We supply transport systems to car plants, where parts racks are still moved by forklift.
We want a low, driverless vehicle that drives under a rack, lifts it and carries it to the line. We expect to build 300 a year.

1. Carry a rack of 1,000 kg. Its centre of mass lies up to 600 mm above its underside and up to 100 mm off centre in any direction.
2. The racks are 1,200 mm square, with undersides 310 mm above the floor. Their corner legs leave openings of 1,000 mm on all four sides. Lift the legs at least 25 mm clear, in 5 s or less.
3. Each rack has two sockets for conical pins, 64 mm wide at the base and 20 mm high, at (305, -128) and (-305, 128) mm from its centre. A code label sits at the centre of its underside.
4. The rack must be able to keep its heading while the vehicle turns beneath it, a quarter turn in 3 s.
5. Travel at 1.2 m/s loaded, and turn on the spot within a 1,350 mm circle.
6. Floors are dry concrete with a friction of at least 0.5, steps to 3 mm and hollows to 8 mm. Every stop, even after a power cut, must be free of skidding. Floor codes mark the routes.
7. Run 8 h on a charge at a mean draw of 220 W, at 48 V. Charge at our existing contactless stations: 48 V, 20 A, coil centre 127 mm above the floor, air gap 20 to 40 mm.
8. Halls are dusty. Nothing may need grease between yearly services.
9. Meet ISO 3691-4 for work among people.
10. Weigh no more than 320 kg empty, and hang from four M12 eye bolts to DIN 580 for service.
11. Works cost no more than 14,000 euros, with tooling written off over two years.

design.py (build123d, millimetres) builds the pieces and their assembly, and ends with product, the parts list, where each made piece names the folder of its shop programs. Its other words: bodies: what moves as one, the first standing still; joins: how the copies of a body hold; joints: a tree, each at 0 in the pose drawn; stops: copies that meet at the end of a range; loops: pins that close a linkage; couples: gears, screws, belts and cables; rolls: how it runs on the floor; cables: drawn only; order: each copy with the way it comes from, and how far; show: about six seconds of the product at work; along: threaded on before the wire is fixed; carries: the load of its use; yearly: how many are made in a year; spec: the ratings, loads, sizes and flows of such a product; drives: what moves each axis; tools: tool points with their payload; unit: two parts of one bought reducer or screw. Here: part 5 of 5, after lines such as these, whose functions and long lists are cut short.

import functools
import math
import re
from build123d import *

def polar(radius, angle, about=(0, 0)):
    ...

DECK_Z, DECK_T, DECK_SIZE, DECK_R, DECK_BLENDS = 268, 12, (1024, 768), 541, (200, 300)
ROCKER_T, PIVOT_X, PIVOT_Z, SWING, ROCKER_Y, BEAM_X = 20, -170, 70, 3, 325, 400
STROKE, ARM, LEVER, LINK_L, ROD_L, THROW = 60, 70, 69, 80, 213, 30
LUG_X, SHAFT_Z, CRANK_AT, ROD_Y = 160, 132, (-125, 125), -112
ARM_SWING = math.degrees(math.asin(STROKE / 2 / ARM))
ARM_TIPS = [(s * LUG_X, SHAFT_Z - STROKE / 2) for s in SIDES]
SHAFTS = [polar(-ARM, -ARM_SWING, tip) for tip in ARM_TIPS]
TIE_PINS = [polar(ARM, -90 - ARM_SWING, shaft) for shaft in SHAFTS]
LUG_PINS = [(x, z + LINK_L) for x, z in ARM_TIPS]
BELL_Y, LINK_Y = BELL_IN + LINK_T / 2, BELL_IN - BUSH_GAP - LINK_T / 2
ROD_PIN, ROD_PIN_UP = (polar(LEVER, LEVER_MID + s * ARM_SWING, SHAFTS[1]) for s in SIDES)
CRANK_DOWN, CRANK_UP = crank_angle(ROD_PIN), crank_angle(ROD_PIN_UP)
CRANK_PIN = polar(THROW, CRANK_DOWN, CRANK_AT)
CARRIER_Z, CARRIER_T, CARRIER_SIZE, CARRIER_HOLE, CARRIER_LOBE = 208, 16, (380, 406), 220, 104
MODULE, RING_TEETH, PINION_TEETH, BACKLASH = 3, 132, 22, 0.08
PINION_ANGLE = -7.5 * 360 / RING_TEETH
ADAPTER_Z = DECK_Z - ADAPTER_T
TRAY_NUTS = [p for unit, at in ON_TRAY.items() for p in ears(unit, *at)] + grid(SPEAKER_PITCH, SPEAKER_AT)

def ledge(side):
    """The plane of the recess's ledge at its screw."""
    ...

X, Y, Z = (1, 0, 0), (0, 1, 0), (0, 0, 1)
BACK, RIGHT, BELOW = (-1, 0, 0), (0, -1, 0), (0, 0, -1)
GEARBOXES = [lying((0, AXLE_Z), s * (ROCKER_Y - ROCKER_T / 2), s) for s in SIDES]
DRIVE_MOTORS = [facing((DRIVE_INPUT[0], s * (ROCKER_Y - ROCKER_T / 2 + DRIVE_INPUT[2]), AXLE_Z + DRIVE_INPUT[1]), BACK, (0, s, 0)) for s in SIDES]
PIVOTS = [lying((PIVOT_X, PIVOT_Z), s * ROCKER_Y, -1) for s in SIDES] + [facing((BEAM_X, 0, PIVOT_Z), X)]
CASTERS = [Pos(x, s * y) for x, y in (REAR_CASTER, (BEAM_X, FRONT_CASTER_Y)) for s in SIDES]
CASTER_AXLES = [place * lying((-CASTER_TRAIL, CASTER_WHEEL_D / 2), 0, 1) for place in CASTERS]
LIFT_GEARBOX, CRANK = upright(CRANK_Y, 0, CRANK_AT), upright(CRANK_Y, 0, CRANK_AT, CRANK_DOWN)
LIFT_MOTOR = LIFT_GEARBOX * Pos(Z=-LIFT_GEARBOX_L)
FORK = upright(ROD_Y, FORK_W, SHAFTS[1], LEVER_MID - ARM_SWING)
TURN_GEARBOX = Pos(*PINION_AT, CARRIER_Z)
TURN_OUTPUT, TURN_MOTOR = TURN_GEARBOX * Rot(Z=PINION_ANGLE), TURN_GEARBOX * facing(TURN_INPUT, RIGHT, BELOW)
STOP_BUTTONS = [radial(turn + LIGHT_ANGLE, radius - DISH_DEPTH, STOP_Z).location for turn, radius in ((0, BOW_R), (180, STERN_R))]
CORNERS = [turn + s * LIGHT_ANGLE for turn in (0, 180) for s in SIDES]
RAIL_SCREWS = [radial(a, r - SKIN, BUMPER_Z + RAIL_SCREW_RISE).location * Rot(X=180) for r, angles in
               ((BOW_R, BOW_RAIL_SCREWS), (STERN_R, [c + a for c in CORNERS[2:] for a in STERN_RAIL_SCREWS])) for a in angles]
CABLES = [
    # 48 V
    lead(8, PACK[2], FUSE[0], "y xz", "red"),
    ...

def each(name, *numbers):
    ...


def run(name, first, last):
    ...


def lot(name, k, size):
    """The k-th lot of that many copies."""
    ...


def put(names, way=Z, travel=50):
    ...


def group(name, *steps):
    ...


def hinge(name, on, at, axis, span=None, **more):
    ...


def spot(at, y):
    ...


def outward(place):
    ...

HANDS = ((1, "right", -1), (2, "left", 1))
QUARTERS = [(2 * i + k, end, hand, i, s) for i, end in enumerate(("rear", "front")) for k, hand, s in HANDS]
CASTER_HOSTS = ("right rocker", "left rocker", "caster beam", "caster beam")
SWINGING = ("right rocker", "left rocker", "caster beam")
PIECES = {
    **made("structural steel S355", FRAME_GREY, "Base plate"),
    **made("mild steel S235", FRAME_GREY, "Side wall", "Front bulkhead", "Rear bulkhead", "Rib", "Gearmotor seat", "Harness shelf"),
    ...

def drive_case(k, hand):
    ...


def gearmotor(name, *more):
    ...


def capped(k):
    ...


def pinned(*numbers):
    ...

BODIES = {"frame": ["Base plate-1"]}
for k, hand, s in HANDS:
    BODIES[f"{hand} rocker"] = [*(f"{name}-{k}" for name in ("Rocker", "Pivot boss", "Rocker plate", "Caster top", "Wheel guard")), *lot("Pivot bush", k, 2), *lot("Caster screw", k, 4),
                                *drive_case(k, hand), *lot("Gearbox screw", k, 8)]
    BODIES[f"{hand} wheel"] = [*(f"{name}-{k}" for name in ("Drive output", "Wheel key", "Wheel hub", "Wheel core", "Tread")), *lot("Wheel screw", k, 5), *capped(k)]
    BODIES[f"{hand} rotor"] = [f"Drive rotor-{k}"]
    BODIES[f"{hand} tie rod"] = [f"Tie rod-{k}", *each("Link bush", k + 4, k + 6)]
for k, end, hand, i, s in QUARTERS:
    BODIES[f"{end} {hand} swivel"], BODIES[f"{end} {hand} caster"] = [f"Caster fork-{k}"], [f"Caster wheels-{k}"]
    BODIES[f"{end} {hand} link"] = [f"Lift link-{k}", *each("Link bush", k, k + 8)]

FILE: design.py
BODIES |= {
    "caster beam": ["Caster beam-1", "Pivot boss-3", *each("Beam plate", 1, 2), *each("Pivot bush", 5, 6), *each("Caster top", 3, 4), *run("Caster screw", 9, 16)],
    "crank": ["Lift output-1", "Crank-1", "Crank dowel-1", *run("Crank screw", 1, 6), "Spherical bearing inner-1", *capped(3)],
    "lift rotor": ["Lift rotor-1"],
    "connecting rod": ["Connecting rod-1", "Spherical bearing outer-1", *each("Pivot bush", 7, 8)],
    "rear rock shaft": ["Torque tube-1", *each("Bell crank", 1, 2), *each("Shaft bush", 1, 2), *pinned(1, 2, 5, 6)],
    "front rock shaft": ["Torque tube-2", *each("Bell crank", 3, 4), *each("Shaft bush", 3, 4), *pinned(3, 4, 7, 8), "Drive lever-1", "Lever dowel-1", "Rod pin-1", "Rod pin screw-1"],
    "carrier": ["Carrier-1", *run("Carrier lug", 1, 4), *run("Lug screw", 1, 8), *pinned(9, 10, 11, 12), *each("Guide post", 1, 2), *run("Guide post screw", 1, 8), *capped(4), *capped(5),
                *each("Lift skirt", 1, 2), *run("Skirt screw", 1, 8),
                *gearmotor("Turn"), *run("Turn screw", 1, 4), "Slewing inner ring-1", *run("Slewing screw", 1, 8), *each("Carrier dowel", 1, 2), "Camera bridge-1", "Rack camera-1",
                *run("Camera screw", 5, 8), *each("Camera mount screw", 3, 4), "Proximity sensor-3", *each("Sensor nut", 3, 4), *run("Buffer", 1, 4), *run("Cable tie mount", 7, 10)],
    "pinion": ["Turn output-1", "Pinion-1", "Pinion key-1", *capped(6)],
    "turn rotor": ["Turn rotor-1"],
    "deck": ["Deck-1", "Slewing gear ring-1", "Slewing seal-1", "Ring adapter-1", *run("Adapter screw", 1, 8), *run("Adapter dowel", 1, 4), *run("Deck screw", 1, 16),
             *run("Blanking screw", 1, 4), *run("Hoist nut", 1, 4), "Zero flag screw-1", "Deck window-1", *each("Locating cone", 1, 2), *capped(7), *capped(8)],
}

JOINS = [
    *[[name, "Base plate-1", "weld"] for name in (*each("Side wall", 1, 2), "Front bulkhead-1", "Rear bulkhead-1", *run("Rib", 1, 6), "Gearmotor seat-1")],  # MIG fillets
    *[[f"{end} bulkhead-1", f"Side wall-{k}", "weld"] for end in ("Front", "Rear") for k in (1, 2)],
    *[[rib, host, "weld"] for k, host in enumerate(("Side wall-1", "Side wall-2", "Front bulkhead-1"), 1) for rib in lot("Rib", k, 2)],
    *[[f"{name}-{k}", "Base plate-1", how] for name, how in (("Stop pad", "glue"), ("Seat dowel", "press")) for k in range(1, 7)],
    *[[f"Pivot boss-{k}", arm, "weld"] for k, arm in enumerate(("Rocker-1", "Rocker-2", "Caster beam-1"), 1)],
    ["Drive lever-1", "Torque tube-2", "weld"], ["Lever dowel-1", "Drive lever-1", "press"],
    *[join for k in (1, 2) for join in (
        [f"Rocker plate-{k}", f"Rocker-{k}", "weld"], [f"Beam plate-{k}", "Caster beam-1", "weld"], [f"Foot dowel-{k}", "Gearmotor seat-1", "press"],
        [f"Harness shelf-{k}", f"Side wall-{k}", "weld"], *[[name, f"Side wall-{k}", "snap"] for name in (f"Grommet-{k}", *lot("Clamping grommet", k, 2))],
        [f"Buffer-{k}", f"Guide post-{k}", "glue"], [f"Buffer-{k + 2}", f"End cap-{k + 3}", "glue"], [f"Tread-{k}", f"Wheel core-{k}", "overmould"],
        [f"Carrier dowel-{k}", "Carrier-1", "press"], [f"Stern bumper-{k}", f"Stern rail-{k}", "glue"])],
    *[[bush, host, "press"] for k, host in enumerate((*run("Pivot boss", 1, 3), "Connecting rod-1"), 1) for bush in lot("Pivot bush", k, 2)],
    *[join for k, _, _, i, s in QUARTERS for join in (
        [f"Bell crank-{k}", f"Torque tube-{i + 1}", "weld"], [f"Shaft bush-{k}", f"Torque tube-{i + 1}", "press"], [f"Guide bush-{k}", f"Guide block-{i + 1}", "press"],
        [f"Link pin-{k}", f"Bell crank-{k}", "press"], [f"Link pin-{k + 4}", f"Bell crank-{k}", "press"], [f"Link pin-{k + 8}", f"Carrier lug-{k}", "press"],
        [f"Link bush-{k}", f"Lift link-{k}", "press"], [f"Link bush-{k + 4}", f"Tie rod-{k - 2 * i}", "press"], [f"Link bush-{k + 8}", f"Lift link-{k}", "press"],
        [f"Adapter dowel-{k}", "Ring adapter-1", "press"], [f"Hoist nut-{k}", "Deck-1", "press"])],
    *[[clip, f"Pivot pin-{k}", "snap"] for k in range(1, 4) for clip in lot("Pivot circlip", k, 2)],
    *[[f"Link circlip-{k}", f"Link pin-{k}", "snap"] for k in range(1, 13)],
    *[[name, "Front bulkhead-1", "glue"] for name in run("Cable tie mount", 1, 6)], *[[name, "Carrier-1", "glue"] for name in run("Cable tie mount", 7, 10)],
    *[[f"Lead grommet-{k}", rail, "snap"] for k, rail in enumerate(("Bow rail-1", *each("Stern rail", 1, 2)), 1)],
    ["Slot grommet-1", "Front bulkhead-1", "snap"], ["Foam pad-1", "Battery retainer-1", "glue"],
    *[[name, "Electronics tray-1", "press"] for name in run("Tray nut", 1, len(TRAY_NUTS)) + run("Board standoff", 1, 4)],
    *[[name, "Charger bracket-1", "press"] for name in run("Charger nut", 1, 8)],
    *[[name, "Right panel-1", "press"] for name in run("Hatch insert", 1, 4)],  # knurled, and pressed in hot
    ["Spherical bearing outer-1", "Connecting rod-1", "press"], ["Crank dowel-1", "Crank-1", "press"],
    *[[f"{end} light-{k}", other, "glue"] for end in ("Bow", "Stern") for k in (1, 2) for other in (f"{end} cover-1", f"{end} diffuser-{k}")],
    ["Receiver bumper-1", "Charging receiver-1", "glue"], ["Receiver bumper-1", "Charger plate-1", "glue"], ["Plate grommet-1", "Charger plate-1", "snap"],
    ["Bow bumper-1", "Bow rail-1", "glue"], ["Data plate-1", "Right panel-1", "glue"], ["Deck window-1", "Deck-1", "glue"],
    *[[name, f"{hand.title()} panel-1", "glue"] for k, hand, s in HANDS for name in lot("Arch cheek", k, 2)],
    ["Junction box-1", "Bow cover-1", "glue"], ["Junction box-2", "Stern cover-1", "glue"],
    ["Display window-1", "Left panel-1", "glue"], ["Display-1", "Display window-1", "glue"],  # acrylic foam tape
]

# "load": the floor holds the rockers and the beam level. They reach their stops on a high sill, on a hoist, or under a rated load that
# stands more than 210 off the deck's centre (200 when it brakes, 140 aft when it speeds up).
JOINTS = [
    *[joint for k, hand, s in HANDS for joint in (
        hinge(f"{hand} rocker", "frame", PIVOTS[k - 1].position, Y, [-SWING, SWING], holds_by="load"),
        hinge(f"{hand} wheel", f"{hand} rocker", GEARBOXES[k - 1].position, Y),
        hinge(f"{hand} rotor", f"{hand} rocker", DRIVE_MOTORS[k - 1].position, X))],
    hinge("caster beam", "frame", PIVOTS[2].position, BACK, [-SWING, SWING], holds_by="load"),
    *[joint for k, end, hand, i, s in QUARTERS for joint in (
        hinge(f"{end} {hand} swivel", CASTER_HOSTS[k - 1], (CASTERS[k - 1] * Pos(Z=90)).position, Z),
        hinge(f"{end} {hand} caster", f"{end} {hand} swivel", CASTER_AXLES[k - 1].position, Y))],
    {"name": "lift", "type": "slide", "on": "frame", "moves": "carrier", "at": [0, 0, CARRIER_Z], "axis": list(Z), "range": [0, STROKE]},
    *[hinge(f"{end} rock shaft", "frame", spot(at, 0), RIGHT, [0, 2 * ARM_SWING]) for end, at in zip(("rear", "front"), SHAFTS)],
    *[hinge(f"{end} {hand} link", f"{end} rock shaft", spot(ARM_TIPS[i], s * LINK_Y), Y, [0, 2 * ARM_SWING]) for k, end, hand, i, s in QUARTERS],
    *[hinge(f"{hand} tie rod", "front rock shaft", spot(TIE_PINS[1], s * LINK_Y), Y, [0, 2 * ARM_SWING]) for k, hand, s in HANDS],
    hinge("crank", "frame", CRANK.position, RIGHT, [0, CRANK_UP - CRANK_DOWN]),
    hinge("connecting rod", "crank", spot(CRANK_PIN, ROD_Y), Y, [0, CRANK_UP - CRANK_DOWN]),
    hinge("lift rotor", "frame", LIFT_MOTOR.position, RIGHT),
    hinge("deck", "carrier", (0, 0, ADAPTER_Z), Z),
    hinge("pinion", "carrier", TURN_GEARBOX.position, Z),
    hinge("turn rotor", "carrier", TURN_MOTOR.position, Y),
]


def caster_steps(k):
    return [put([f"Caster {piece}-{k}" for piece in ("top", "fork", "wheels")], BELOW, 110), put(lot("Caster screw", k, 4))]


def bush_steps(k, way):
    return [put(f"Pivot bush-{2 * k - 1}", way, 20), put(f"Pivot bush-{2 * k}", -Vector(way), 20)]


def pivot_steps(k, way):
    back = -Vector(way)
    return [put(f"Pivot seat-{2 * k - 1}", way, 25), put(f"Pivot seat-{2 * k}", back, 25), put(f"Pivot pin-{k}", way, 110),
            put(f"Pivot circlip-{2 * k - 1}", way, 10), put(f"Pivot circlip-{2 * k}", back, 10)]


def cap_steps(k, way):
    return [put(name, way, 25) for name in capped(k)]


def rocker_steps(k, hand, s):
    out, inward = (0, s, 0), (0, -s, 0)
    return [
        group(f"{hand} wheel", put(f"Wheel core-{k}"), {"put": [f"Tread-{k}"], "in_place": "poured"}),
        group(f"{hand} rocker", put(f"Rocker-{k}"), put(f"Rocker plate-{k}", BACK, 100), put(f"Pivot boss-{k}", RIGHT), *bush_steps(k, RIGHT),
              put([*drive_case(k, hand), f"Drive output-{k}", f"Drive rotor-{k}"], inward, 80), put(f"Wheel guard-{k}", out), put(lot("Gearbox screw", k, 8), out),
              put(f"Wheel key-{k}", X, 10), put(f"Wheel hub-{k}", out), *cap_steps(k, out), put(f"@{hand} wheel", out, 60), put(lot("Wheel screw", k, 5), out), *pivot_steps(k, RIGHT)),
        {"put": [f"@{hand} rocker"], "path": [[0, 0, 10], [0, s * 230, 0]]}, put(lot("Seat screw", k, 4), Z, 230), *caster_steps(k)]


def rock_shaft_steps(i, end):
    ends = [(k, (0, s, 0), (0, -s, 0)) for k, _, _, _, s in QUARTERS[2 * i:2 * i + 2]]
    steps = [put(f"Torque tube-{i + 1}")]
    if end == "front":
        steps += [put("Drive lever-1", RIGHT, 130), put("Lever dowel-1", -Plane(FORK).x_dir, 20)]
    steps += [put(f"Bell crank-{k}", out) for k, out, _ in ends]
    for k, out, inward in ends:
        steps += [put([f"Shaft bush-{k}", *each("Link pin", k, k + 4)], out), put(f"@link {k}", inward, 22), put(f"Link circlip-{k}", inward, 8)]
    return [group(f"{end} rock shaft", *steps), {"put": [f"@{end} rock shaft"], "path": [[5, 0, 0], [0, 0, 220]]},
            *[step for k, out, inward in ends for step in (
                group(f"stub {k}", put(f"Stub shaft-{k}"), put(f"Shaft shim-{k}", inward)), put(f"@stub {k}", out, 40), put(lot("Stub screw", k, 4), out, 35))]]


def link_steps(k, s):
    out, inward = (0, s, 0), (0, -s, 0)
    return [group(f"lug {k}", put(f"Carrier lug-{k}"), put(f"Link pin-{k + 8}", out)),
            group(f"link {k}", put(f"Lift link-{k}"), put(each("Link bush", k, k + 8), out), put(f"@lug {k}", out), put(f"Link circlip-{k + 8}", inward, 10))]


def end_cover_steps(k, end, rails):
    """rails: each bumper's angle and the numbers of its screws."""
    steps = [put(f"{end} cover-1"), put(f"Junction box-{k}", BELOW),
             put(f"Emergency stop button-{k}", outward(STOP_BUTTONS[k - 1])), put(f"Device nut-{k + 9}", -outward(STOP_BUTTONS[k - 1]), 30)]
    for n, angle in enumerate(CORNERS[2 * k - 2:2 * k], 1):
        steps += [put(f"{end} light-{n}", (*polar(-1, angle), 0), 30), put(f"{end} diffuser-{n}", (*polar(1, angle), 0), 20)]
    for n, (angle, screws) in enumerate(rails, 1):
        way = (*polar(1, angle), 0)
        steps += [put(f"{end} rail-{n}", way), *[put(f"Rail screw-{m}", outward(RAIL_SCREWS[m - 1]), 15) for m in screws],
                  put(f"Lead grommet-{k + n - 1}", way, 20), put(f"{end} bumper-{n}", way)]
    return group(f"{end.lower()} cover", *steps)


# A weldment is machined and coated before anything is fitted to it. The harness is laid before the covers go on, and they are plugged in
# from above before the upper cover closes the body.
ORDER = [
    put("Base plate-1"), put("Gearmotor seat-1"), put(each("Side wall", 1, 2)), put(["Front bulkhead-1", "Rear bulkhead-1"], Z, 230), put(run("Rib", 1, 6), Z, 230),
    put(each("Harness shelf", 1, 2), Z, 100), put(run("Stop pad", 1, 6), Z, 230), put(run("Seat dowel", 1, 6) + each("Foot dowel", 1, 2), Z, 230),
    put("Slot grommet-1", X, 20), put(run("Cable tie mount", 1, 6), BACK, 20),
    group("rod", put("Connecting rod-1"), put(["Spherical bearing outer-1", "Spherical bearing inner-1"], RIGHT), *bush_steps(4, RIGHT)),
    # The dowel is pressed flush into the bare crank on an anvil, so that no force goes through the reducer's bearings.
    group("crank", put("Crank-1"), put("Crank dowel-1", RIGHT)),
    group("lift drive", put(gearmotor("Lift", "output", "rotor")), put("@crank", RIGHT), put(run("Crank screw", 1, 6), RIGHT),
          put("@rod", RIGHT), *cap_steps(3, RIGHT)),
    put("@lift drive", Z, 220), put(run("Foot screw", 1, 6)),
    *[step for k, _, _, _, s in QUARTERS for step in link_steps(k, s)],
    *rock_shaft_steps(0, "rear"), *rock_shaft_steps(1, "front"),
    {"put": ["Rod pin-1"], "path": [[0, 60, 0], [-10, 0, 0], [0, 0, 220]]}, put("Rod pin screw-1", Y),
    *[step for k, hand, s in HANDS for step in (
        group(f"{hand} tie rod", put(f"Tie rod-{k}"), put(each("Link bush", k + 4, k + 6), (0, s, 0))),
        {"put": [f"@{hand} tie rod"], "path": [[0, -s * 22, 0], [0, 0, -3], [-420, 0, 0]]}, put(each("Link circlip", k + 4, k + 6), (0, -s, 0), 8))],
    *[step for k, hand, s in HANDS for step in (
        group(f"{hand} guide", put(f"Guide block-{k}"), put(f"Guide bush-{2 * k - 1}"), put(f"Guide bush-{2 * k}", BELOW), put(f"Buffer-{k}"), put(f"Guide post-{k}", Z, 120),
              put(f"Buffer-{k + 2}", BELOW), *cap_steps(k + 3, BELOW)),
        put(f"@{hand} guide", Z, 160), put(f"Guide shim-{k}", Z, 100), put(lot("Guide screw", k, 4), (0, -s, 0), 30))],
    *[put([f"Grommet-{k}", *lot("Clamping grommet", k, 2)], (0, s, 0), 20) for k, _, s in HANDS], put(each("Proximity sensor", 1, 2), Y, 20), put(each("Sensor nut", 1, 2), Y, 40),
    *[step for k, hand, s in HANDS for step in rocker_steps(k, hand, s)],
    group("caster beam", put("Caster beam-1"), put(each("Beam plate", 1, 2), BELOW), put("Pivot boss-3", X), *bush_steps(3, X), *caster_steps(3), *caster_steps(4), *pivot_steps(3, X)),
    put("@caster beam", Z, 240), put(lot("Seat screw", 3, 4)),
    group("floor camera", put("Camera bracket-1"), put("Floor camera-1", BELOW, 100), put(run("Camera screw", 1, 4))),
    put("@floor camera", Z, 230), put(each("Camera mount screw", 1, 2)), put("Inertial unit-1", Z, 230), put(lot("Unit screw", 8, 2)),
    *[step for k, _, s in HANDS for step in (put(f"Brake resistor-{k}", (0, s, 0), 180), put(lot("Unit screw", k + 8, 2)))],
    group("rack camera", put("Camera bridge-1"), put("Rack camera-1"), put(run("Camera screw", 5, 8), BELOW)),
    group("carrier", put("Carrier-1"), put(each("Carrier dowel", 1, 2)), put(gearmotor("Turn", "output", "rotor"), BELOW), put(run("Turn screw", 1, 4)),
          put("Pinion key-1", (*polar(1, PINION_ANGLE), 0), 10), put("Pinion-1"), *cap_steps(6, Z),
          put(["Proximity sensor-3", *run("Cable tie mount", 7, 10)], BELOW), put("Sensor nut-3"), put("Sensor nut-4", BELOW),
          *[put(f"Lift skirt-{k}", (s, 0, 0), 270) for k, _, s in HANDS], *[put(lot("Skirt screw", k, 4), (0, s, 0)) for k, _, s in HANDS]),
    # The carrier stands on its guide posts first; then each lug in turn is swung up into its rebate and screwed.
    put("@carrier", Z, 140), put(run("Guide post screw", 1, 8)), *[put(lot("Lug screw", k, 2)) for k in range(1, 5)],
    put(["Slewing inner ring-1", "Slewing gear ring-1", "Slewing seal-1"]), put(run("Slewing screw", 1, 8)),
    put("@rack camera"), put(each("Camera mount screw", 3, 4)),
    *[put(lot(name, k, size), (0, s, 0), 20) for k, _, s in HANDS for name, size in (("Thermal pad", 2), ("Servo driver", 2), ("Driver screw", 4))],
    put(["Main fuse-1", "Precharge relay-1", "Contactor-1", "Distribution block-1"], RIGHT), put(run("Unit screw", 1, 8), RIGHT),
    put(["Charge fuse-1", "Control fuse-1", "Converter-1"], Y), put(run("Unit screw", 9, 14), Y),
    put("Safety scanner-1"), put(run("Scanner screw", 1, 4)), put(run("Liner pillar", 1, 4) + each("Tray pillar", 1, 2)), put("Slot liner-1", Z, 120), put(run("Liner screw", 1, 4)),
    group("tray", put("Electronics tray-1"), put(run("Tray nut", 1, len(TRAY_NUTS)) + run("Board standoff", 1, 4), BELOW, 15)),
    put("@tray", Z, 100), put(run("Tray screw", 1, 3), X), put(each("Tray screw", 4, 5)),
    put(["Main controller-1", "Safety controller-1", "Network hub-1", "Radio-1", "Terminal block-1", "Release relay-1", "Speaker-1"]),
    put(run("Tray unit screw", 1, len(TRAY_NUTS))), put("IO board-1"), put(run("Board screw", 1, 4)),
    put("Battery tray-1"), put(run("Pan screw", 1, 4)),
    group("retainer", put("Battery retainer-1"), put("Foam pad-1", BELOW)), put("@retainer"), put(run("Retainer screw", 1, 3)), put("Battery-1", BACK, 260),
    group("charger bracket", put("Charger bracket-1"), put(run("Charger nut", 1, 8), X)), put("@charger bracket", BACK), put("Battery stop-1", Y, 300),
    put(run("Cover post", 1, 4) + each("Ledge bracket", 1, 2), Z, 230), put(run("Post screw", 1, 15)),
    group("right panel", put("Right panel-1"), put(run("Hatch insert", 1, 4), RIGHT), put(["Right control panel-1", "Service hatch-1", "Data plate-1"], RIGHT),
          *[put([f"Push button-{k}", f"{colour} cap-1"], RIGHT) for k, colour in enumerate(("Blue", "Red", "Green"), 1)],
          put(["Selector switch-1", "Antenna-1", *run("Hatch screw", 1, 4)], RIGHT), put(run("Device nut", 1, 5) + each("Arch cheek", 1, 2), Y)),
    group("left panel", put("Left panel-1"), put("Left control panel-1", Y), put(["Push button-4", "Blue cap-2"], Y), put(["Key switch-1", "Service socket-1", "Antenna-2"], Y),
          put([*run("Device nut", 6, 9), *each("Arch cheek", 3, 4), "Display window-1"], RIGHT), put("Display-1", RIGHT)),
    *[step for k, hand, s in HANDS for step in (put(f"@{hand} panel", (0, s, 0), 100), put(lot("Seam screw", k, 4), (0, s, 0)),
                                                put(f"Ledge washer-{k}", ledge(s).z_dir, 20), put(f"Ledge screw-{k}", ledge(s).z_dir, 20))],
    end_cover_steps(1, "Bow", [(0, range(1, 7))]), put("@bow cover", X, 240),
    end_cover_steps(2, "Stern", [(CORNERS[2], (7, 8)), (CORNERS[3], (9, 10))]), put("@stern cover", BACK, 220),
    *[put(lot("Seam screw", k + 2, 4), (0, s, 0)) for k, _, s in HANDS],
    group("charger", put("Charger plate-1"), put(["Charging receiver-1", "Plate grommet-1"], BACK), put(run("Receiver screw", 1, 4), X)),
    put("@charger", BACK), put(run("Charger screw", 1, 8), BACK), put("Receiver bumper-1", BACK),
    put("Upper cover-1"), put(run("Upper screw", 1, 8)),
    group("adapter", put("Ring adapter-1"), put(run("Adapter dowel", 1, 4)), put("Zero flag screw-1", BELOW)), put("@adapter"), put(run("Adapter screw", 1, 8)),
    group("deck", put("Deck-1"), put(run("Hoist nut", 1, 4), BELOW), put(["Deck window-1", *each("Locating cone", 1, 2), *run("Blanking screw", 1, 4)]),
          *cap_steps(7, BELOW), *cap_steps(8, BELOW)),
    put("@deck"), put(run("Deck screw", 1, 16)),
]

product = {
    "name": "Low-profile warehouse lifting AGV",
    "yearly": 300,
    "pieces": PIECES,
    "bodies": BODIES,
    "joins": JOINS,
    "joints": JOINTS,
    "stops": [
        *[{"joint": joint, "at": s * SWING, "between": [arm, f"Stop pad-{2 * i + k}"]}
          for i, (joint, arm) in enumerate(zip(SWINGING, ("Rocker-1", "Rocker-2", "Caster beam-1"))) for k, _, s in HANDS],
        {"joint": "lift", "at": 0, "between": ["Buffer-1", "Guide bush-1"]},
        {"joint": "lift", "at": STROKE, "between": ["Buffer-3", "Guide bush-2"]},
    ],
    "loops": [
        *[{"between": [f"{end} {hand} link", "carrier"], "at": spot(LUG_PINS[i], s * LINK_Y), "axis": list(Y)} for k, end, hand, i, s in QUARTERS],
        *[{"between": [f"{hand} tie rod", "rear rock shaft"], "at": spot(TIE_PINS[0], s * LINK_Y), "axis": list(Y)} for k, hand, s in HANDS],
        {"between": ["connecting rod", "front rock shaft"], "at": spot(ROD_PIN, ROD_Y), "axis": list(Y)},
    ],
    "couples": [
        *[{"follows": f"{hand} rotor", "drive": f"{hand} wheel", "ratio": 16 * s, "between": [f"Drive rotor-{k}", f"Drive output-{k}"], "unit": True} for k, hand, s in HANDS],
        {"follows": "lift rotor", "drive": "crank", "ratio": 400, "between": ["Lift rotor-1", "Lift output-1"], "unit": True},
        {"follows": "pinion", "drive": "deck", "ratio": -RING_TEETH / PINION_TEETH, "between": ["Pinion-1", "Slewing gear ring-1"]},
        {"follows": "turn rotor", "drive": "pinion", "ratio": 70, "between": ["Turn rotor-1", "Turn output-1"], "unit": True},
    ],
    "drives": [
        *[{"joint": f"{hand} wheel", "by": [f"Drive stator-{k}", f"Drive rotor-{k}"], "rated": 35, "peak": 90, "speed": 1125, "brake": True} for k, hand, s in HANDS],
        {"joint": "lift", "by": ["Lift stator-1", "Lift rotor-1"], "rated": 13000, "peak": 26000, "speed": 17, "brake": True},  # by a crank: force and speed vary along the stroke
        {"joint": "deck", "by": ["Turn stator-1", "Turn rotor-1"], "rated": 400, "peak": 800, "speed": 43, "brake": True},
    ],
    "tools": [{"on": "Deck-1", "at": [0, 0, DECK_Z + DECK_T], "payload_kg": 1000}],
    "carries": [{"on": ["Deck-1"], "newtons": 9810}],
    "rolls": {"along": list(X), "wheels": [*[[f"{hand} wheel", f"Tread-{k}"] for k, hand, s in HANDS],
                                           *[[f"{end} {hand} caster", f"Caster wheels-{k}"] for k, end, hand, i, s in QUARTERS]]},
    "cables": CABLES,
    "order": ORDER,
    "show": [
        {"move": {"roll": 600}, "seconds": 1.5},
        {"move": {"lift": STROKE}, "seconds": 1.2},
        {"move": {"deck": 180}, "seconds": 2},
        {"move": {"roll": 1200}, "seconds": 1.5},
        {"move": {"lift": 0}, "seconds": 1.2},
    ],
    "spec": {
        "grams": 250000,
        "size": [1180, 855, 300],  # over antennas and cones
        "volts": 48, "watts": 220, "run_hours": 8,
    },
}
